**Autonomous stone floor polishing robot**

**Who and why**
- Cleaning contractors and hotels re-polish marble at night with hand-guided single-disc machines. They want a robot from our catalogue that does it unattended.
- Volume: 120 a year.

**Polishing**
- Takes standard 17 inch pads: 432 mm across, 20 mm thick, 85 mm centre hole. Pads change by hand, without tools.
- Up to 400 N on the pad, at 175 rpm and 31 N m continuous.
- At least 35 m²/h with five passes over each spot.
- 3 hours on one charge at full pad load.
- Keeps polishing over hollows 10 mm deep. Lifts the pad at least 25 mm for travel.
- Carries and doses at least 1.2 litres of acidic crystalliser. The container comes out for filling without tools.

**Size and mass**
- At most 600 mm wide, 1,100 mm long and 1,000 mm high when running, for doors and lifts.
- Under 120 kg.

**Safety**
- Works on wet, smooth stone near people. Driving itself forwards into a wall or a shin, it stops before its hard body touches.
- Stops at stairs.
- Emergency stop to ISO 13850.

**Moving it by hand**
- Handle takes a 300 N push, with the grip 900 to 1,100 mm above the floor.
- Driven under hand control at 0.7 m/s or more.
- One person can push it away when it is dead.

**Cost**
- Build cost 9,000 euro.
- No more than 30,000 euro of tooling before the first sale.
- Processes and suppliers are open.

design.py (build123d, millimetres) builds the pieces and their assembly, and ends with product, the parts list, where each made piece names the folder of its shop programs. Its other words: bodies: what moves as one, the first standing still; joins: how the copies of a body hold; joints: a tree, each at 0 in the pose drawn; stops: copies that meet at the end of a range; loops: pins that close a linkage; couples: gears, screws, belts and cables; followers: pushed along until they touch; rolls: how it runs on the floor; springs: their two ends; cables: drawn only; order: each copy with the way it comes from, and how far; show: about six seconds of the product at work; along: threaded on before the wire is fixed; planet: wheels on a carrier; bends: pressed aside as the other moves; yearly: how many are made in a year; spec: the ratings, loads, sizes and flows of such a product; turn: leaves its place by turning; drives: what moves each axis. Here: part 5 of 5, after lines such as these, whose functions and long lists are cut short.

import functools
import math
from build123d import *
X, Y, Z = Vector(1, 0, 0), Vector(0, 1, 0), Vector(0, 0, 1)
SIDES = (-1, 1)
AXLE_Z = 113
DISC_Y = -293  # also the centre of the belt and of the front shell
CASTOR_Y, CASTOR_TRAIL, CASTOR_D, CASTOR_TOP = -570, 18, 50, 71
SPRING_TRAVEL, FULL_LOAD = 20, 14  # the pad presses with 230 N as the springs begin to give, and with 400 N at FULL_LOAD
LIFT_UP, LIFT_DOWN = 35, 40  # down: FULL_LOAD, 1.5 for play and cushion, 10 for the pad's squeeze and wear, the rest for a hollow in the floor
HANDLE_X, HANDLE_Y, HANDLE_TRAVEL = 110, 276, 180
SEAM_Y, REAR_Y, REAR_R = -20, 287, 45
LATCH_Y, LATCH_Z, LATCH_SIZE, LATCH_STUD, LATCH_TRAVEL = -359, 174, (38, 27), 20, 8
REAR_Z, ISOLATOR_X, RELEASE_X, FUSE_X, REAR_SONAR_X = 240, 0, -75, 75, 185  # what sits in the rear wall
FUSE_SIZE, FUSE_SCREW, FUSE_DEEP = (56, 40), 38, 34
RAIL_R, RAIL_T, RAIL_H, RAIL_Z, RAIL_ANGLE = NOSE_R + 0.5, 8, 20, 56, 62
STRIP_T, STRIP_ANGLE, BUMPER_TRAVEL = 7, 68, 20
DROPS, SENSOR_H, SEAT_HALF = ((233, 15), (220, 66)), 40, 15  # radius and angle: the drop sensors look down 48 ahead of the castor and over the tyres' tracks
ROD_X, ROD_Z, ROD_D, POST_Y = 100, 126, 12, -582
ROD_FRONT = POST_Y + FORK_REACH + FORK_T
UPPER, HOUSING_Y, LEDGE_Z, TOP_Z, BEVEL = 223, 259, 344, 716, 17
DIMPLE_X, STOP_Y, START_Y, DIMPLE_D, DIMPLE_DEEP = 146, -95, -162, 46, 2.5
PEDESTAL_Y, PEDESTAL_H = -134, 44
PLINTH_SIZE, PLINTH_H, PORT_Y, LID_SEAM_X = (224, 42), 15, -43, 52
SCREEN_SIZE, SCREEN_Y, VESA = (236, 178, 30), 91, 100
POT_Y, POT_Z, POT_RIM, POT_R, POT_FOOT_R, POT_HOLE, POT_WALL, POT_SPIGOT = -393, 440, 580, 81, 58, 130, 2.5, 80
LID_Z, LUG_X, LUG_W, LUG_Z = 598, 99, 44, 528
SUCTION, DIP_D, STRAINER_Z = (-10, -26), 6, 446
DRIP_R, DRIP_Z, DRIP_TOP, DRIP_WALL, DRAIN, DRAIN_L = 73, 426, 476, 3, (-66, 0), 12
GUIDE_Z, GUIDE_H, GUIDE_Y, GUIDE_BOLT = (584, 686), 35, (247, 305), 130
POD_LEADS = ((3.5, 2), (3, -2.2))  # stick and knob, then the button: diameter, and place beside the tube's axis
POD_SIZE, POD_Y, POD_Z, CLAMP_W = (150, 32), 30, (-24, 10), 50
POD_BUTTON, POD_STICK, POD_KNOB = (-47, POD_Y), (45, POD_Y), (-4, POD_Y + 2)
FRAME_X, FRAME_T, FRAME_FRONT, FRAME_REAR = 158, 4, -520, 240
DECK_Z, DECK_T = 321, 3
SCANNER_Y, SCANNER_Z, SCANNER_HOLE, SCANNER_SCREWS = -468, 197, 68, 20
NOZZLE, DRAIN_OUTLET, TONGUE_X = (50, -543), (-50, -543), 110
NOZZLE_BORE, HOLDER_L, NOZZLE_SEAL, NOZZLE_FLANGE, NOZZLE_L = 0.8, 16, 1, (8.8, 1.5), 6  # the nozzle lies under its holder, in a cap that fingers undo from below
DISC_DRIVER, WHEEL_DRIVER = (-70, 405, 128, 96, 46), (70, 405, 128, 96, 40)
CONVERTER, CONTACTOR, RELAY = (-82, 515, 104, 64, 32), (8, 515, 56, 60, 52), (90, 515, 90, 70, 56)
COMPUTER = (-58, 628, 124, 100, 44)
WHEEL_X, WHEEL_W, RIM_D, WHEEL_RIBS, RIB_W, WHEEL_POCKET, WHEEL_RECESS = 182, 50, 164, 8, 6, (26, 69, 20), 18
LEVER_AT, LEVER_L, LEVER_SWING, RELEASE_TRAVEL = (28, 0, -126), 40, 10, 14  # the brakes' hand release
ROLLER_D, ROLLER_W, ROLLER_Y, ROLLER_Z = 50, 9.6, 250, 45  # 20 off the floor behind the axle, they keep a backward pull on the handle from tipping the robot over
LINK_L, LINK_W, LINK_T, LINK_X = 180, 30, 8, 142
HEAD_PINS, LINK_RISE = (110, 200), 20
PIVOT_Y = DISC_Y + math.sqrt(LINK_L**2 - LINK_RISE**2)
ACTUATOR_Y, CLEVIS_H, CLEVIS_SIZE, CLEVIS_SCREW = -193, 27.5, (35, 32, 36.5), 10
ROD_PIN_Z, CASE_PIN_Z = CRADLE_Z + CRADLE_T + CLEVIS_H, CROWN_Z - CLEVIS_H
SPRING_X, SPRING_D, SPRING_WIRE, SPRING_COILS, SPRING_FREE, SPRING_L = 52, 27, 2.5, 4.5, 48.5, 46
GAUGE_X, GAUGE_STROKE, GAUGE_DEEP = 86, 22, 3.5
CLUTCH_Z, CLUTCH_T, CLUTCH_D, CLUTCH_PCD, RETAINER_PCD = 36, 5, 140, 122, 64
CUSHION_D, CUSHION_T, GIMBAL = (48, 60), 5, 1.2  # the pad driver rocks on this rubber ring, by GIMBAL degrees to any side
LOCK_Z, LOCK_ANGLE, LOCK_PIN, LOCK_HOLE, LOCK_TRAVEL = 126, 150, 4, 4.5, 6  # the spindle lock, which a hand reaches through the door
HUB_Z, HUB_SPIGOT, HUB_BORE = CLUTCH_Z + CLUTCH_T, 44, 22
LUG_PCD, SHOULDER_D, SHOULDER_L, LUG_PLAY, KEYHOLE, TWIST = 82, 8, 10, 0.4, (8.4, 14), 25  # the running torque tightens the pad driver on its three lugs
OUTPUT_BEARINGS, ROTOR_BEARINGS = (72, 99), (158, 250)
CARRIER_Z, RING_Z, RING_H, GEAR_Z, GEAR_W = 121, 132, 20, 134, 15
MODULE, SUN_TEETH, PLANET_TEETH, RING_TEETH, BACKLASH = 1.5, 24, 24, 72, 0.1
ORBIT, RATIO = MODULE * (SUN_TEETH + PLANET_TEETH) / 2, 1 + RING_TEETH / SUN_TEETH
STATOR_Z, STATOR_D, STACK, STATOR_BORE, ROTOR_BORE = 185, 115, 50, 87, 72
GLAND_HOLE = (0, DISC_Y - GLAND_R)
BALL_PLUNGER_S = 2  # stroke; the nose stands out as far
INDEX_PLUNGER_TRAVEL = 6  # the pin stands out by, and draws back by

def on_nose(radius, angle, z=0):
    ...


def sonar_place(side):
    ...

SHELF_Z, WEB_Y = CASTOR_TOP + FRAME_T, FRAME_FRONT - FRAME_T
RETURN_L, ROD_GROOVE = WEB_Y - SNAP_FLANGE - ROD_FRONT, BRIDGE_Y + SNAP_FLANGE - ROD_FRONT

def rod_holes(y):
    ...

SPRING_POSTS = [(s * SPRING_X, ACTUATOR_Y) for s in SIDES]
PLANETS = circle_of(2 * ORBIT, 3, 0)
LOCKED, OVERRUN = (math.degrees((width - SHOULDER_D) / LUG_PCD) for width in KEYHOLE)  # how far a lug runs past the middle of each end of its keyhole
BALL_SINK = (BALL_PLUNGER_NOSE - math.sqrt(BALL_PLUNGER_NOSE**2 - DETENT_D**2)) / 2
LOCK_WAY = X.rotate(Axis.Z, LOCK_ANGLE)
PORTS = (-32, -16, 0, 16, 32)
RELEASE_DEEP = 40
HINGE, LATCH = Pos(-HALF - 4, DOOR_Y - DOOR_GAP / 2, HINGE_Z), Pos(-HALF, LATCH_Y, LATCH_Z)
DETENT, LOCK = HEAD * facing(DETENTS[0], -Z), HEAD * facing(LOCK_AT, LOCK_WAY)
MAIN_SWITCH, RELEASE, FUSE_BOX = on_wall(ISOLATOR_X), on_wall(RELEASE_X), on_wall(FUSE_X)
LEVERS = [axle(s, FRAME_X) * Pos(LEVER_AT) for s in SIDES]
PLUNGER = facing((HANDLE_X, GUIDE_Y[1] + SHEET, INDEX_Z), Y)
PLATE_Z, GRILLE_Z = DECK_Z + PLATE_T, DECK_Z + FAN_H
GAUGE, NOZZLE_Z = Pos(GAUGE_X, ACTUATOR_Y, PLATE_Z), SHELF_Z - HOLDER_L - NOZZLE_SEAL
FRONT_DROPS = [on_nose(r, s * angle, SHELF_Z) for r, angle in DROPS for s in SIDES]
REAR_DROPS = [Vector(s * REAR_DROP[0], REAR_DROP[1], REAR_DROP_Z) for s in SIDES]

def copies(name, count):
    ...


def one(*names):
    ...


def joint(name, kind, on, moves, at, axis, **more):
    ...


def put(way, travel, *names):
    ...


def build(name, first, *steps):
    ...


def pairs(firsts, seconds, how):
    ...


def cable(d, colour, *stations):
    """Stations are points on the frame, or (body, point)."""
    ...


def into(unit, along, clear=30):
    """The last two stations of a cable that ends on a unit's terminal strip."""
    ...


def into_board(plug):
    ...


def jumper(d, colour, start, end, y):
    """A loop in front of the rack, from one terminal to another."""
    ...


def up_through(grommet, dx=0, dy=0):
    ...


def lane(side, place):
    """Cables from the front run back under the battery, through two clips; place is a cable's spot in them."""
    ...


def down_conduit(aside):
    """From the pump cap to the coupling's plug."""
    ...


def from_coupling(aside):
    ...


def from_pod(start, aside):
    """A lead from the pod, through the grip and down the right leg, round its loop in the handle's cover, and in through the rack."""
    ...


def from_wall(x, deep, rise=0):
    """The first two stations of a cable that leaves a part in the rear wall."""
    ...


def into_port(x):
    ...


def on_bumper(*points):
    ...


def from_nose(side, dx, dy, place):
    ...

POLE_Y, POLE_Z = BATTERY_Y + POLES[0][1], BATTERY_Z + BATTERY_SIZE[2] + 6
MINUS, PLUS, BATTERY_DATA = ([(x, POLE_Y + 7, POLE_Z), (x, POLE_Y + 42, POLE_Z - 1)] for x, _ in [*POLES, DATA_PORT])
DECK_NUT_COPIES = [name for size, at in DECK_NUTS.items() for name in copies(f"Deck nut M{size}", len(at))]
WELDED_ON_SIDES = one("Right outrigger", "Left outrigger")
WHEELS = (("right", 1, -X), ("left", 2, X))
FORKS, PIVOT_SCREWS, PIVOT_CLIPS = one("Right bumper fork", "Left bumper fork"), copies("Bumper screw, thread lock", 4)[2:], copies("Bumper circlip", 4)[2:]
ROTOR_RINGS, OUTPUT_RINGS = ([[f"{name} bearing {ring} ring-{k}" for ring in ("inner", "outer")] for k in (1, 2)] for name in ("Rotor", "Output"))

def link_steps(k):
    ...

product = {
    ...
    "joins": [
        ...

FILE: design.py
        *pairs(copies("Ultrasonic sensor", 2), "Belt band-1", "glue"),
        *pairs(["Canister foot-1", *copies("Canister lug", 2)], "Canister pot-1", "glue"), *pairs(one("Canister coupling", "Coupling plug"), one("Drip tray", "Canister lid"), "glue"),
        ["Strap pad-1", "Battery strap-1", "glue"], *pairs(one("Dosing pump", "Strainer"), "Dip tube-1", "press"), ["Lead bush-1", "Handle leg-1", "press"],
        *pairs(copies("Lid magnet", 4), one("Plinth", "Plinth", "Port lid", "Port lid"), "glue"), *pairs(copies("Lid magnet", 2), copies("Lid magnet", 4)[2:], "magnet"),
        *pairs(copies("Blank cap", 2), "Front shell-1", "snap"),
        *pairs(copies("Stop collar", 4), copies("Handle leg", 2) * 2, "clamp"),
        ["Canister foot-1", "Drip tray-1", "rests"],
    ],
    "joints": [
        *[joint(f"{side} wheel", "hinge", "frame", f"{side} wheel", way * WHEEL_X + Z * AXLE_Z, X) for side, _, way in WHEELS],
        joint("brake release", "slide", "frame", "brake release", RELEASE.position, Y, range=[0, RELEASE_TRAVEL], holds_by=one("Brake release", "Brake release handle")),
        *[joint(f"{side} brake lever", "hinge", "frame", f"{side} brake lever", LEVERS[k - 1].position, way.cross(Z), range=[0, LEVER_SWING], holds_by=[f"Wheel gear motor-{k}", f"Brake lever-{k}"])
          for side, k, way in WHEELS],
        *[joint(f"{side} bumper rod", "slide", "frame", f"{side} bumper rod", way * ROD_X + (0, WEB_Y, ROD_Z), Y, range=[0, BUMPER_TRAVEL], after={f"{other} bumper rod": 0}, holds_by="load")
          for (side, _, way), other in zip(WHEELS, ("left", "right"))],
        joint("bumper", "hinge", "right bumper rod", "bumper", (-ROD_X, POST_Y, ROD_Z), Z),
        joint("castor swivel", "hinge", "frame", "castor", (0, CASTOR_Y, CASTOR_TOP - 9), Z),
        *[joint(f"{side} castor wheel", "hinge", "castor", f"{side} castor wheel", way * 14 + (0, CASTOR_Y + CASTOR_TRAIL, CASTOR_D / 2), X) for side, _, way in WHEELS],
        *[joint(f"{side} roller", "hinge", "frame", f"{side} roller", way * (FRAME_X + FRAME_T + SHOULDER_L / 2) + (0, ROLLER_Y, ROLLER_Z), X) for side, _, way in WHEELS],
        joint("pad spring", "slide", "frame", "spring plate", (0, ACTUATOR_Y, DECK_Z), Z, range=[0, SPRING_TRAVEL], holds_by="load"),
        joint("sensor plunger", "slide", "spring plate", "sensor plunger", GAUGE.position, Z, range=[1 - GAUGE_STROKE, 1], holds_by=one("Pad load sensor", "Pad load sensor plunger")),
        joint("actuator swing", "hinge", "spring plate", "actuator", (0, ACTUATOR_Y, CASE_PIN_Z), X),
        joint("lift", "slide", "actuator", "actuator rod", (0, ACTUATOR_Y, ROD_PIN_Z), Z, range=[-LIFT_DOWN, LIFT_UP], after={"pad spring": 0}),
        joint("lower links", "hinge", "frame", "lower links", (0, PIVOT_Y, HEAD_PINS[0] + LINK_RISE), X),
        *[joint(f"{side} upper link", "hinge", "frame", f"{side} upper link", way * LINK_X + (0, PIVOT_Y, HEAD_PINS[1] + LINK_RISE), X) for side, _, way in WHEELS],
        joint("head", "hinge", "lower links", "head", (0, DISC_Y, HEAD_PINS[0]), X),
        joint("disc", "hinge", "head", "disc", (0, DISC_Y, OUTPUT_BEARINGS[1]), Z),
        joint("spindle lock", "slide", "head", "spindle lock", LOCK.position, -LOCK_WAY, range=[0, LOCK_TRAVEL], holds_by=one("Spindle lock, thread lock", "Spindle lock pin")),
        joint("pad lock", "hinge", "disc", "clutch", (0, DISC_Y, HUB_Z), Z, range=[0, round(TWIST + OVERRUN, 1)], holds_by=one("Detent ball", "Clutch plate")),  # at its end the pad driver drops off
        joint("gimbal", "ball", "clutch", "pad", (0, DISC_Y, CLUTCH_Z - CUSHION_T / 2), Z, range={"tilt": [-GIMBAL, GIMBAL], "lean": [-GIMBAL, GIMBAL], "turn": [-0.2, 0.2]},
              after={"lift": LIFT_UP, "pad spring": 0}, slack=True),  # it hangs loose on its three shoulder screws
        joint("detent", "slide", "disc", "detent", DETENT.position, Z, range=[round(BALL_SINK - BALL_PLUNGER_S, 2), round(BALL_SINK, 2)], holds_by=one("Ball plunger, thread lock", "Detent ball")),
        joint("rotor", "hinge", "head", "rotor", (0, DISC_Y, STATOR_Z), Z),
        *[joint(f"planet {k + 1}", "hinge", "disc", f"planet {k + 1}", p + (0, DISC_Y, GEAR_Z), Z) for k, p in enumerate(PLANETS)],
        joint("latch", "slide", "door", "latch", LATCH.position, Y, range=[0, LATCH_TRAVEL], holds_by=one("Latch body", "Latch slide")),
        joint("door", "hinge", "frame", "door", HINGE.position, -Z, range=[0, 110], after={"latch": LATCH_TRAVEL}, holds_by=one("Latch slide", "Right outrigger")),
        joint("plunger", "slide", "frame", "plunger", PLUNGER.position, Y, range=[0, INDEX_PLUNGER_TRAVEL], holds_by=one("Index plunger", "Index plunger pin")),
        joint("handle", "slide", "frame", "handle", (0, HANDLE_Y, GUIDE_Z[1]), Z, range=[0, HANDLE_TRAVEL], after={"plunger": INDEX_PLUNGER_TRAVEL}, holds_by=["Index plunger pin-1", "Handle leg-2"]),
    ],
    "stops": [
        *[{"joint": f"{side} bumper rod", "at": 0, "between": [f"Bumper circlip-{k}", f"Bumper bush-{k + 2}"]} for side, k, _ in WHEELS],
        *[{"joint": f"{side} bumper rod", "at": BUMPER_TRAVEL, "between": [f"Bumper plate-{k}", "Castor bridge-1"]} for side, k, _ in WHEELS],
        {"joint": "pad spring", "at": 0, "between": one("Spring plate", "Deck")},
        {"joint": "pad spring", "at": SPRING_TRAVEL, "between": one("Spring plate", "Spring post")},
        {"joint": "pad lock", "at": 0, "between": one("Clutch plate", "Drive lug, thread lock")},
        {"joint": "handle", "at": 0, "between": ["Stop collar-3", "Handle guide-2"]},
        {"joint": "handle", "at": HANDLE_TRAVEL, "between": one("Stop collar", "Handle guide")},
        {"joint": "door", "at": 0, "between": one("Door", "Right outrigger")},
    ],
    "loops": [
        *[{"between": [f"{side} upper link", "head"], "at": list(way * LINK_X + (0, DISC_Y, HEAD_PINS[1])), "axis": list(X)} for side, _, way in WHEELS],
        {"between": ["actuator rod", "head"], "at": [0, ACTUATOR_Y, ROD_PIN_Z], "axis": list(X)},
        {"between": ["left bumper rod", "bumper"], "type": "slot", "along": list(X), "at": [ROD_X, POST_Y, ROD_Z], "axis": list(Z)},
    ],
    "couples": [
        {"follows": "rotor", "drive": "disc", "ratio": RATIO, "between": one("Sun gear", "Planet gear"), "planet": True},
        *[{"follows": f"planet {k}", "drive": "disc", "ratio": -RING_TEETH / PLANET_TEETH, "between": [f"Planet gear-{k}", "Ring gear-1"], "planet": True} for k in (1, 2, 3)],
        *[{"follows": f"{side} brake lever", "drive": "brake release", "ratio": LEVER_SWING / RELEASE_TRAVEL, "cable": True} for side, _, _ in WHEELS],
    ],
    "followers": [{"joint": "detent", "between": one("Detent ball", "Clutch plate"), "toward": -1}, {"joint": "sensor plunger", "between": one("Pad load sensor plunger", "Deck"), "toward": -1}],
    "bends": [one("Bumper strip", "Nose")],
    "springs": [
        *[{"copy": f"Pad spring-{k + 1}", "from": ["spring plate", [x, y, PLATE_Z]], "to": ["frame", [x, y, PLATE_Z + SPRING_L]]} for k, (x, y) in enumerate(SPRING_POSTS)],
        *[{"copy": f"Bumper spring-{k}", "from": [f"{side} bumper rod", [x, y, z]], "to": ["frame", [x, y + RETURN_L, z]]} for (side, k, _), (x, y, z) in zip(WHEELS, rod_holes(ROD_FRONT))],
    ],
    "rolls": {"along": [0, -1, 0], "wheels": [*[[f"{side} wheel", f"Tyre-{k}"] for side, k, _ in WHEELS], *[[f"{side} castor wheel", f"Castor wheel-{k}"] for side, k, _ in WHEELS]]},
    "drives": [
        *[{"joint": f"{side} wheel", "by": [f"Wheel gear motor-{k}", f"Wheel motor shaft-{k}"], "rated": 17, "peak": 40, "speed": 400, "brake": True} for side, k, _ in WHEELS],
        {"joint": "disc", "by": one("Disc motor stator", "Disc motor rotor"), "rated": 31, "peak": 87, "speed": 1050, "brake": False},
        {"joint": "lift", "by": one("Lift actuator", "Lift actuator rod"), "rated": 1500, "peak": 1500, "speed": 6, "brake": True},  # it has no brake: its screw locks itself
    ],
    # 48 V, 50 A: battery, main fuse, isolator. The converter hangs on the isolator; the contactor feeds the disc driver (650 W; 16 A and peak 44 A in the phases) and the wheel driver (2 x 4 A).
    # The charging socket goes to the battery through the 20 A fuse and a diode, so its contacts are dead; the plug bridges its pilot contacts, and the safety relay then blocks travel.
    # 12 V, 15 A: converter to computer and safety relay; the computer feeds screen and scanners. 12 V, 6 A: the safety relay's contacts to the control board. 3.3 V, 0.2 A: its regulator.
    # Disc motor, its Hall sensors and thermistor: disc driver. Wheel motors, their brakes and encoders: wheel driver. One cable each.
    # Lift actuator and its potentiometer: the board's two reversing relays, 3 A. Pump (through the canister's coupling), fans and contactor coil: its switches.
    # Ultrasonic and pad load sensors, thumb stick and speed knob: its inputs.
    # Emergency stop (two channels) and start button go to the safety relay. It stops in two ways: by both drivers' safe torque off, which closes the wheel brakes, and by the supply of
    # contactor, lift and pump. It starts again only if the contactor's mirror contact has closed.
    # Bumper strip and front drop sensors (through the distributor) and rear drop sensors go to the safety relay too, but only stop the disc and bar their own direction: the robot can back off.
    # The wheel driver safely limits each wheel to 0.15 m/s, and to 0.07 m/s while they turn opposite ways. Only a safe output of the relay lifts this, to 0.8 m/s forwards and 0.7 m/s backwards; neither board nor CAN can.
    # The relay does so only while the pod's button is held. Both its channels go there in a lead of their own, with test pulses; they must close together, and open again before the robot runs by itself.
    # The brake release's switch takes the torque off the wheels.
    # CAN: control board, computer, wheel driver, disc driver, battery.
    "cables": [
        cable(7, "red", *PLUS, (96, -10, 600), (50, 70, 490), (10, 120, 390), *up_through(2, 5, -4)[::-1], (18, 150, 266), *from_wall(FUSE_X - 14, FUSE_DEEP, 8)[::-1]),
        cable(7, "red", *from_wall(FUSE_X, FUSE_DEEP, -8), (42, 178, 228), *from_wall(ISOLATOR_X + 5, 45)[::-1]),
        cable(7, "red", *from_wall(ISOLATOR_X - 5, 45), (-5, 150, 255), *up_through(2, -5, -4), (-8, 110, 460), *into(CONTACTOR, -18)),
        jumper(6, "red", into(CONTACTOR, 10), into(DISC_DRIVER, 45), 105),
        jumper(6, "red", into(CONTACTOR, 18), into(WHEEL_DRIVER, -35), 100),
        cable(7, "black", *MINUS, (-90, 0, 585), (-55, 95, 430), *into(DISC_DRIVER, 25)),
        jumper(6, "black", into(DISC_DRIVER, 35), into(WHEEL_DRIVER, -25), 125),
        jumper(5, "red", into(CONTACTOR, -10), into(CONVERTER, 38), 125),
        jumper(5, "black", into(DISC_DRIVER, 15), into(CONVERTER, 28), 120),
        cable(4, "red", (5, PORT_Y, TOP_Z - 24), (9, PORT_Y + 3, 668), (30, 20, 610), (14, 105, 470), *up_through(2, 4, 6)[::-1], (24, 156, 282), *from_wall(FUSE_X + 14, FUSE_DEEP, 8)[::-1]),
        cable(3, "grey", (0, PORT_Y + 5, TOP_Z - 24), (3, PORT_Y + 9, 670), (80, 30, 620), (122, 105, 525), *into(RELAY, 31)),
        cable(4, "black", (-5, PORT_Y, TOP_Z - 24), (-9, PORT_Y - 3, 672), (-50, -80, 657), (-84, -112, POLE_Z + 2), (-93, POLE_Y + 6, POLE_Z)),
        jumper(5, "grey", into(CONVERTER, -38), into(COMPUTER, -50), 130),
        jumper(5, "grey", into(CONVERTER, 0), into(RELAY, -36), 100),
        jumper(5, "grey", into(RELAY, -29), into_board("power"), 115),
        jumper(4, "yellow", into(RELAY, -22), into(DISC_DRIVER, 55), 90),
        jumper(4, "yellow", into(RELAY, -16), into(WHEEL_DRIVER, 30), 110),
        jumper(3, "yellow", into(RELAY, -10), into(CONTACTOR, 5), 112),
        cable(3, "yellow", *from_wall(RELEASE_X + 7, RELEASE_DEEP), (-20, 160, 275), *up_through(2, -4, 6), (10, 112, 430), (110, 100, 480), *into(RELAY, 37)),
        jumper(3, "grey", into_board("enable"), into(CONTACTOR, 0), 122),
        jumper(4, "violet", into(COMPUTER, 50), into_board("can"), 135),
        jumper(4, "violet", into(COMPUTER, 40), into(WHEEL_DRIVER, -10), 85),
        jumper(4, "violet", into(WHEEL_DRIVER, -2), into(DISC_DRIVER, 0), 100),
        cable(4, "violet", *BATTERY_DATA, (-48, 0, 575), (-76, 95, 430), *into(DISC_DRIVER, -10)),
        cable(9, "orange", *[("head", (*GLAND_HOLE, z)) for z in (243, 292, 352)], (-55, -326, 398), (-112, -326, 372), (-132, -320, 338), *lane(-1, (-3.4, 0)), (-104, 90, 385), *into(DISC_DRIVER, -35)),
        cable(8, "black", (-73, 0, AXLE_Z + 50), (-73, 0, 195), (-112, 42, 270), *up_through(0), (-90, 65, 385), (50, 90, 385), *into(WHEEL_DRIVER, 15)),
        cable(8, "black", (73, 0, AXLE_Z + 50), (73, 0, 195), (112, 42, 270), *up_through(1, 5), (122, 80, 372), *into(WHEEL_DRIVER, 45)),
        cable(5, "grey", *[("actuator", (0, ACTUATOR_Y + 44, CASE_PIN_Z + rise)) for rise in (-3, 14)], (24, -132, 368), (58, -100, 348), (78, -50, 362), (88, 20, 430), (90, 65, 480), (50, 130, 580),
              *into_board("lift")),
        cable(4, "grey", *[("spring plate", (GAUGE_X + out, ACTUATOR_Y, PLATE_Z + SENSOR_H - 3)) for out in (5, 20)], (120, -168, 356), (129, -128, 337), *lane(1, (0, 5))[2:],
              (60, 120, 640), *into_board("pad load")),
        *[cable(4, "grey", *on_bumper(p + Z * SENSOR_H, p + (0, 4, SENSOR_H + 20)), (s * 50, -564, 162), (s * 41, -534, 146), (s * 39, -512, 138), *into_port(s * PORTS[3])) for s, p in zip(SIDES, FRONT_DROPS)],
        *[cable(4, "grey", *on_bumper(p + Z * SENSOR_H, p + (-s * 3, 2, SENSOR_H + 22)), (s * 190, -456, 170), (s * 160, -452, 174), (s * 105, -466, 158), (s * 50, -476, 132), *into_port(s * PORTS[4]))
          for s, p in zip(SIDES, FRONT_DROPS[2:])],
        cable(3, "black", *on_bumper(*[on_nose(r, RAIL_ANGLE - 3, z) for r, z in ((265, 74), (260, 79), (244, 79), (232, 100))]), (182, -488, 160), (160, -478, 178), (90, -488, 168), (12, -484, 142), *into_port(0)),
        cable(6, "black", (36, -419, ROD_Z + 12), (40, -418, 160), (64, -402, 176), (68, -380, 215), (56, -373, 260), *from_nose(1, -2, -7, (-3.5, -2)), *into(RELAY, 18)),
        *[cable(4, "grey", tuple(p + Z * SENSOR_H), tuple(p + (-s * 4, -4, SENSOR_H + 22)), (s * 184, 165, 240), (s * 160, 145, 244), (s * 126, 75, 268), *up_through(s > 0, -s, 8.5), (s * 100, 66, 420), (90 + s * 20, 92, 485),
                *into(RELAY, 11 + s * 14)) for s, p in zip(SIDES, REAR_DROPS)],
        *[cable(4, "grey", *from_wall(s * REAR_SONAR_X, 30), (s * 182, 180, 262), (s * 160, 160, 264), (s * 138, 70, 262), *up_through(s > 0, -s, -8.5), (s * 100, 50, 440), (s * 40 + 30, 120, 630),
                *into_board(f"{side} rear")) for s, side in zip(SIDES, ("right", "left"))],
        *[cable(4, "grey", tuple(sonar_place(s).offset(-22).origin), tuple(sonar_place(s).offset(-50).origin), (s * 85, -362, 293), *from_nose(s, s * 5, 4, (-s * 2, 5.4) if s < 0 else (4.5, 2)), (s * 40 + 40, 115, 630),
                *into_board(f"{side} sonar")) for s, side in zip(SIDES, ("right", "left"))],
        cable(5, "grey", (0, SCANNER_Y + 28, 215), (-5, -415, 215), (-48, -372, 235), *from_nose(-1, 4, 0, (5, 0)), (-100, 120, 560), *into(COMPUTER, -30)),
        cable(4, "black", (DIMPLE_X, STOP_Y, 668.5), (DIMPLE_X, STOP_Y + 10, 648), (138, 40, 605), (96, 100, 520), *into(RELAY, 4)),
        cable(3, "black", (DIMPLE_X, START_Y, 677.5), (DIMPLE_X + 1, START_Y + 7, 661), (152, -122, 654), (158, -75, 645), (148, 40, 595), (104, 100, 515), *into(RELAY, 10)),
        cable(4, "grey", (0, PEDESTAL_Y, 748), (0, PEDESTAL_Y, 700), (-22, -92, 676), (-52, 20, 640), (-64, 105, 605), *into(COMPUTER, -10)),
        cable(6, "grey", (0, SCREEN_Y, TOP_Z - 10), (0, SCREEN_Y, 675), (-12, 50, 560), (-20, 10, 420), (-28, 30, 385), (-32, 62, 420), (-35, 105, 560), *into(COMPUTER, 15)),  # slack to lift the housing off
        *[cable(4, "grey", (s * 75, 162, DECK_Z + 8), (s * 73, 170, DECK_Z + 14), (s * 70, 166, 356), (s * 62, 140, 420), (70 + 10 * s, 135, 560), *into_board(f"{side} fan")) for s, side in zip(SIDES, ("right", "left"))],
        cable(3, "black", (8, POT_Y + 8, LID_Z + 50), (18, POT_Y + 12, 651), *down_conduit(2)),
        cable(3, "black", *from_coupling(2), (98, -372, 388), (124, -346, 348), (135, -321, 330), *lane(1, (4, -3)), (70, 120, 570), *into_board("pump")),
        cable(4, "white", (24, POT_Y + 2, LID_Z + 12), (34, POT_Y + 3, 618), (29, POT_Y + 8, 638), *down_conduit(-1.5)),
        cable(4, "white", *from_coupling(-1.5), (93, -368, 394), (91, -338, 380), (70, -326, 374), (52, -350, 362), *up_through(4, -5, 3)[::-1],
              (50, -366, 240), (52, -408, 194), (57, -498, 154), (56, -522, 146), (51, -539, 122), (*NOZZLE, SHELF_Z + 16)),
        cable(8, "white", (DRAIN[0], POT_Y, DRIP_Z - DRAIN_L), (-64, -386, 378), *up_through(3, -3, -6.5)[::-1], (-62, -374, 240), (-60, -410, 192), (-58, -496, 158), (-56, -522, 146), (-51, -540, 120),
              (*DRAIN_OUTLET, SHELF_Z + 16)),
        # One Bowden cable opens both brakes: its sheath pushes the right lever, and its wire pulls the left one
        cable(5, "black", ("brake release", (RELEASE_X, REAR_Y - RELEASE_DEEP + 6, REAR_Z)), *from_wall(RELEASE_X, RELEASE_DEEP), (-70, 140, 222), (-64, 48, 190), (-57, 12, 182),
              *[(f"{side} brake lever", tuple((place * Pos(LEVER_L, 0, out)).position)) for side, place, out in (("right", LEVERS[0], 10), ("right", LEVERS[0], -2), ("left", LEVERS[1], 0))]),
        cable(POD_LEADS[0][0], "black", *from_pod([(*POD_KNOB, POD_Z[0] + 12), (0, 26, -2)], POD_LEADS[0][1]), (100, 150, 610), *into_board("pod")),
        cable(POD_LEADS[1][0], "yellow", *from_pod([(*POD_BUTTON, POD_Z[1] - 14), (-38, 32, -10), (-12, 32, -2)], POD_LEADS[1][1]), (92, 140, 560), (90, 122, 520), *into(RELAY, 0.5)),
    ],
    "order": [
        {"put": ["Deck-1"]},
        put(-Z, 10, DECK_NUT_COPIES), put(X, 10, copies("Rear box nut", 3)), put(-X, 10, copies("Rear box nut", 6)[3:]),
        put(-Z, 30, copies("Frame side", 2)),
        put(-Z, 280, copies("Brace", 2)),
        put(-Y, 120, "Castor bridge-1"),
        put(-Z, 100, "Bumper bridge-1"), put(-X, 20, "Sensor tab-1"), put(X, 20, "Sensor tab-2"),
        *[step for side, k, way in WHEELS for step in (build(f"{side} outrigger", WELDED_ON_SIDES[k - 1], put(Z, 10, f"Panel foot nut-{k}")), put(way, 120, f"Wheel arch-{k}", f"@{side} outrigger"))],
        put(-X, 180, "Right slot floor-1"), put(X, 180, "Left slot floor-1"),
        put(Z, 15, copies("Grommet", 5), "Motor grommet-1"),
        put(-Y, 90, copies("Bumper bush", 2)), put(-Y, 15, "Sensor distributor-1"), put(Y, 15, copies("Bumper bush", 4)[2:]), put(-Y, 15, copies("Distributor screw, thread lock", 2)),
        put(-Z, 120, one("Castor plate", "Castor fork"), copies("Castor wheel", 2)), put(Z, 20, copies("Castor screw, thread lock", 4), one("Nozzle holder, thread lock", "Drain outlet")),
        *[build(f"{side} bumper rod", f"Bumper rod-{k}", put(-Y, 20, FORKS[k - 1]), put(-Y, 45, f"Bumper screw, thread lock-{k}")) for side, k, _ in WHEELS],
        build("bumper", "Bumper rail-1", put(Y, 60, copies("Bumper plate", 2)), put(-Y, 200, "Bumper strip-1"), put(Z, 20, copies("Drop sensor", 4), copies("Bumper post", 2)), put(-Z, 25, PIVOT_SCREWS),
              put(Z, 50, "@right bumper rod", "@left bumper rod"), put(Z, 10, PIVOT_CLIPS), put(Y, 200, copies("Bumper spring", 2))),
        put(-Y, 220, "@bumper"), put(Y, 10, copies("Bumper circlip", 2)),

        build("lower links", "Tie tube-1", put(-X, 10, "Lift link-1"), put(X, 10, "Lift link-2"), *link_steps(1), *link_steps(2)),
        *[build(f"{side} upper link", f"Lift link-{k + 2}", *link_steps(k + 2)) for side, k, _ in WHEELS],
        build("rotor", "Rotor shaft-1", put(Z, 100, "Disc motor rotor-1"), put(-Z, 60, ROTOR_RINGS[0]), put(Z, 30, ROTOR_RINGS[1])),
        build("motor", "Motor housing-1", put(Z, 100, one("Disc motor stator", "Disc motor windings", "Disc motor Hall board")), put(Z, 110, "Wave washer-1"), put(Z, 150, "@rotor"),
              put(Z, 30, "End bell-1"), put(Z, 25, copies("End bell screw, thread lock", 6), "Motor gland-1"), put(X, 80, "Sun key-1"), put(-Z, 30, "Sun gear-1"), put(-Z, 10, "Sun circlip-1")),
        *[build(f"planet {k}", f"Planet gear-{k}", put(Z, 25, f"Needle bearing cup-{k}", f"Needle bearing cage-{k}")) for k in (1, 2, 3)],
        build("carrier", "Planet carrier-1", put(Z, 10, copies("Planet shim", 3)), put(Z, 20, [f"@planet {k}" for k in (1, 2, 3)]), put(Z, 40, copies("Planet pin", 3))),
        build("drive", "Gear housing-1", put(Z, 80, OUTPUT_RINGS[0]), put(Z, 60, "Bearing spacer-1"), put(Z, 50, OUTPUT_RINGS[1]), put(Z, 30, "Bore circlip-1"), put(-Z, 15, "Shaft seal-1"),
              put(Z, 110, "@carrier"), put(Z, 30, "Ring gear-1"), put(Z, 40, "@motor"), put(-Z, 55, copies("Ring gear screw, thread lock", 6)),
              put(LOCK_WAY, 30, one("Spindle lock, thread lock", "Spindle lock pin"))),
        build("head", "Cradle-1", put(Y, 220, "@lower links"), put(-X, 40, "@right upper link"), put(X, 40, "@left upper link"),
              put(X, 25, "Link screw, thread lock-5", "Link screw, thread lock-7"), put(-X, 25, "Link screw, thread lock-6", "Link screw, thread lock-8"),
              put(Z, 200, "@drive"), put(Z, 20, "Clevis-1"), put(-Z, 50, "Disc guard-1"), put(-Z, 50, copies("Guard screw, thread lock", 8)),
              put(Z, 200, one("Lift actuator", "Lift actuator rod")), put(Z, 30, "Clevis-2"), put(-X, 45, copies("Clevis pin", 2)), put(Y, 15, copies("Clevis clip", 2))),
        put(-Z, 300, "@head"),
        put(-X, 25, "Link screw, thread lock-1", "Link screw, thread lock-3"), put(X, 25, "Link screw, thread lock-2", "Link screw, thread lock-4"),
        put(Z, 50, "Spring plate-1"), put(Z, 30, copies("Clevis screw, thread lock", 2), copies("Pad spring", 2)), put(Z, 60, copies("Spring post", 2)), put(-Z, 25, copies("Post screw, thread lock", 2)),
        put(Z, 80, one("Pad load sensor", "Pad load sensor plunger")), put(Z, 20, copies("Drop sensor", 6)[4:]),
        put(Z, 20, "Laser scanner-1"), put(-Z, 20, copies("Scanner screw", 2)), put(Z, 15, copies("Nose standoff", 2)),

        *[step for side, k, way in WHEELS for step in (
            put(-Z, 120, f"Wheel gear motor-{k}", f"Wheel motor shaft-{k}", f"Brake lever-{k}"), put(way, 25, copies("Gear motor screw, thread lock", 4 * k)[-4:]), put(Z, 10, f"Wheel key-{k}"),
            build(f"{side} wheel", f"Wheel centre-{k}", put(way, 60, f"Tyre-{k}")), put(way, 100, f"@{side} wheel"), put(way, 30, f"Wheel washer-{k}"), put(way, 50, f"Wheel screw, thread lock-{k}"),
            put(way, 30, f"Rear roller-{k}"), put(way, 30, f"Roller screw-{k}"), put(-way, 15, f"Roller nut, thread lock-{k}"))],

        build("rack", "Rack-1", put(Y, 10, copies("Unit nut", 12), copies("Board nut", 4)),
              put(-Y, 15, copies("Guide nut", 4), "Rack grommet-1", copies("Board standoff", 4), one("Disc driver", "Wheel driver", "Converter", "Contactor", "Safety relay", "Computer")),
              put(-Y, 15, copies("Unit screw, thread lock", 12), "Control board-1"), put(-Y, 15, copies("Board screw", 4))),
        put(Z, 30, copies("Fan", 2), copies("Fan rotor", 2)), put(Z, 10, copies("Fan grille", 2)), put(Z, 50, copies("Fan screw", 4)),
        put(-Z, 20, copies("Fan filter", 2)), put(-Z, 15, copies("Fan nut, thread lock", 4)),
        build("stand", "Canister stand-1", put(Z, 20, "Drip tray-1"), put(-Z, 20, copies("Drip tray screw", 4)), put(Z, 25, "Canister coupling-1")),
        put(Z, 40, "@rack", "Battery tray-1", "@stand", copies("Cable clip", 4)),
        put(Z, 25, copies("Rack screw, thread lock", 4), copies("Tray screw, thread lock", 4), copies("Stand screw", 4), copies("Clip screw", 4)),
        put(Z, 60, "Battery-1"),
        build("strap", "Battery strap-1", put(-Z, 10, "Strap pad-1")), put(Z, 340, "@strap"), put(Z, 25, copies("Strap screw, thread lock", 2)),

        build("nose", "Nose-1", put(Y, 30, one("Left nose block", "Right nose block"))),
        {"put": ["@nose"], "path": [[0, 0, 42], [0, -260, 0]]},
        put(Z, 15, copies("Nose screw", 2)), put(Y, 20, copies("Nose block screw", 2)),
        build("door", "Door-1", put(X, 10, "Hinge nut-3", "Hinge nut-4"), put(-X, 15, copies("Latch stud", 2)), put(X, 20, one("Latch body", "Latch slide")), put(X, 15, copies("Latch nut", 2))),
        {"put": ["@door"], "path": [[-0.1, 4, 0], [-150, -4, 0]]},
        build("right panel", "Right panel-1", put(X, 10, copies("Hinge nut", 2))),
        put(-X, 60, "@right panel"), put(X, 60, "Left panel-1"), put(Z, 15, copies("Panel screw", 4)), put(-Z, 15, copies("Panel foot screw", 2)),
        put(-X, 15, one("Hinge fixed leaf", "Hinge door leaf")), put(-X, 15, copies("Hinge screw", 4)),
        build("belt", "Slot roof-1", put(Z, 50, "Belt band-1", copies("Roof post", 3)), *[put(-sonar_place(s).z_dir, 15, f"Ultrasonic sensor-{k + 1}") for k, s in enumerate(SIDES)]),
        put(-Y, 320, "@belt"), put(Z, 15, copies("Roof screw", 3)),
        build("rear box", "Rear box-1", put(-Y, 10, copies("Fuse box nut", 2)), put(Y, 55, one("Battery isolator", "Brake release", "Brake release handle", "Fuse box"), copies("Rear ultrasonic sensor", 2)),
              put(-Y, 55, copies("Panel nut", 7)[3:]), put(Y, 15, copies("Fuse box screw", 2))),
        put(Y, 320, "@rear box"), put(-X, 15, copies("Rear box screw", 3)), put(X, 15, copies("Rear box screw", 6)[3:]),
        put(Z, 15, copies("Ledge standoff", 8)),

        build("pod top", "Pod top-1", put(Z, 25, one("Pod button", "Thumb stick")), put(-Z, 25, one("Pod nut", "Thumb stick nut"))),
        build("pod bottom", "Pod bottom-1", put(-Z, 20, "Speed knob-1"), put(Z, 30, "Pod nut-2")),
        build("handle", "Handle grip-1", put(-Z, 30, copies("Handle leg", 2)), put(Y, 10, "Grip grommet-1"), put(Z, 40, "@pod top"), put(-Z, 40, "@pod bottom"), put(-Z, 40, copies("Pod screw", 4), copies("Pod seat screw", 2)),
              put(-Z, 340, copies("Stop collar", 4)[2:]), put(-Z, 330, "Handle guide-2"), put(-Z, 230, "Handle guide-1"), put(-Z, 20, copies("Stop collar", 2)), put(-Z, 20, "Lead bush-1")),
        put(Y, 50, copies("Guide standoff", 4)), put(Y, 60, "@handle"), put(Y, 70, "Handle cover-1"), put(Y, 80, copies("Guide screw, thread lock", 4)), put(Y, 40, one("Index plunger", "Index plunger pin")),

        build("pedestal", "Pedestal-1", put(Z, 20, "Top scanner-1"), put(-Z, 50, "Top scanner nut-1")),
        build("plinth", "Plinth-1", put(Z, 10, copies("Lid magnet", 2))), build("port lid", "Port lid-1", put(-Z, 10, copies("Lid magnet", 4)[2:])),
        build("shell", "Front shell-1", put(Z, 55, "@pedestal", "@plinth", one("Charging socket", "Emergency stop", "Emergency stop head", "Start button"), copies("Blank cap", 2)),
              put(-Z, 55, copies("Panel nut", 3), copies("Deck fitting screw", 4)), put(Y, 15, "Seam strip-1")),
        build("housing", "Rear housing-1", put(X, 15, "Grip pocket-1"), put(-X, 15, "Grip pocket-2"), put(Z, 20, one("Touch screen", "Touch screen glass")), put(-Z, 15, copies("Screen screw", 4))),
        put(Z, 420, "@shell"), put(Z, 15, copies("Shell screw", 4)), put(Z, 560, "@housing"), put(Z, 15, copies("Housing screw", 4), "@port lid"),

        build("pump cap", "Pump cap-1", put(X, 20, "Conduit-1"), put(-X, 15, "Conduit nut-1")),
        build("canister lid", "Canister lid-1", put(Z, 20, "Dosing pump-1"), put(Z, 20, copies("Pump screw", 2)), put(-Z, 30, "Dip tube-1", "Coupling plug-1"), put(-Z, 20, "Strainer-1"),
              put(Z, 190, "@pump cap"), put(-Z, 20, copies("Pump cap screw", 3))),
        build("canister", "Canister pot-1", put(-Z, 15, "Canister foot-1"), put(X, 20, "Canister lug-1"), put(-X, 20, "Canister lug-2"), put(Z, 10, "Canister gasket-1"), put(Z, 160, "@canister lid"),
              put(X, 20, "Clasp-1"), put(-X, 20, "Clasp-2"), put(X, 30, copies("Clasp screw", 2)), put(-X, 30, copies("Clasp screw", 4)[2:])),
        put(Z, 300, "@canister"),

        build("pad", "Pad driver-1", put(Z, 10, "Pad cushion-1"), put(Z, 10, "Clutch plate-1"), put(-Z, 30, copies("Pad driver screw", 3)), put(Z, 15, copies("Pad driver nut, thread lock", 3)),
              put(-Z, 10, one("Hook face", "Pad retainer")), put(-Z, 25, copies("Retainer screw", 3)), put(-Z, 30, "Polishing pad-1")),
        build("hub", "Pad hub-1", put(-Z, 25, copies("Drive lug, thread lock", 3)), {**put(-Z, 50, "@pad"), "turn": {"at": [0, DISC_Y, HUB_Z], "axis": list(Z), "angle": TWIST}},
              put(Z, 25, one("Ball plunger, thread lock", "Detent ball"))),
        {"put": ["Hub key-1"], "path": [[3.6, 0, 0], [0, 0, -60]]}, put(-Z, 80, "@hub"), put(-Z, 45, "Hub washer-1"), put(-Z, 60, "Hub screw, thread lock-1"),
        build("nozzle", "Nozzle cap-1", put(Z, 15, "Spray nozzle-1"), put(Z, 15, "Nozzle gasket-1")), put(-Z, 15, "@nozzle"),
    ],
    "show": [
        {"move": {"lift": LIFT_UP, "pad spring": 0}, "seconds": 0.8},
        {"move": {"roll": 350}, "seconds": 1.2},
        {"move": {"lift": 0, "pad spring": 0, "disc": 360}, "seconds": 0.8},
        {"move": {"lift": -FULL_LOAD, "pad spring": FULL_LOAD, "disc": 720}, "seconds": 0.4},
        {"move": {"disc": 2520, "roll": 680}, "seconds": 2.2, "steady": True},
        {"move": {"disc": 2700, "roll": 692, "right bumper rod": 12, "left bumper rod": 12}, "seconds": 0.2},
        {"move": {"lift": LIFT_UP, "pad spring": 0, "disc": 2880, "roll": 630, "right bumper rod": 0, "left bumper rod": 0}, "seconds": 0.8},
    ],
    "spec": {
        "grams": 95000,
        "volts": 48, "watts": 765, "run_hours": 3,  # at the full pad load, on nine tenths of the charge
        "loads": [{"on": "Polishing pad-1", "newtons": 400, "way": [0, 0, 1]}, {"on": "Handle grip-1", "newtons": 300, "way": [0, -1, 0]}, {"joint": "disc", "newton_metres": 31}],
        "flows": [{"of": "water", "bar": 0.2, "in": [SUCTION[0], POT_Y + SUCTION[1], STRAINER_Z - 8], "out": [SUCTION[0], POT_Y + SUCTION[1], LID_Z - 2], "bore": 2},
                  {"of": "water", "bar": 1.5, "in": [*NOZZLE, SHELF_Z + 15], "out": [*NOZZLE, NOZZLE_Z - NOZZLE_L + 1], "bore": NOZZLE_BORE}],
    },
}
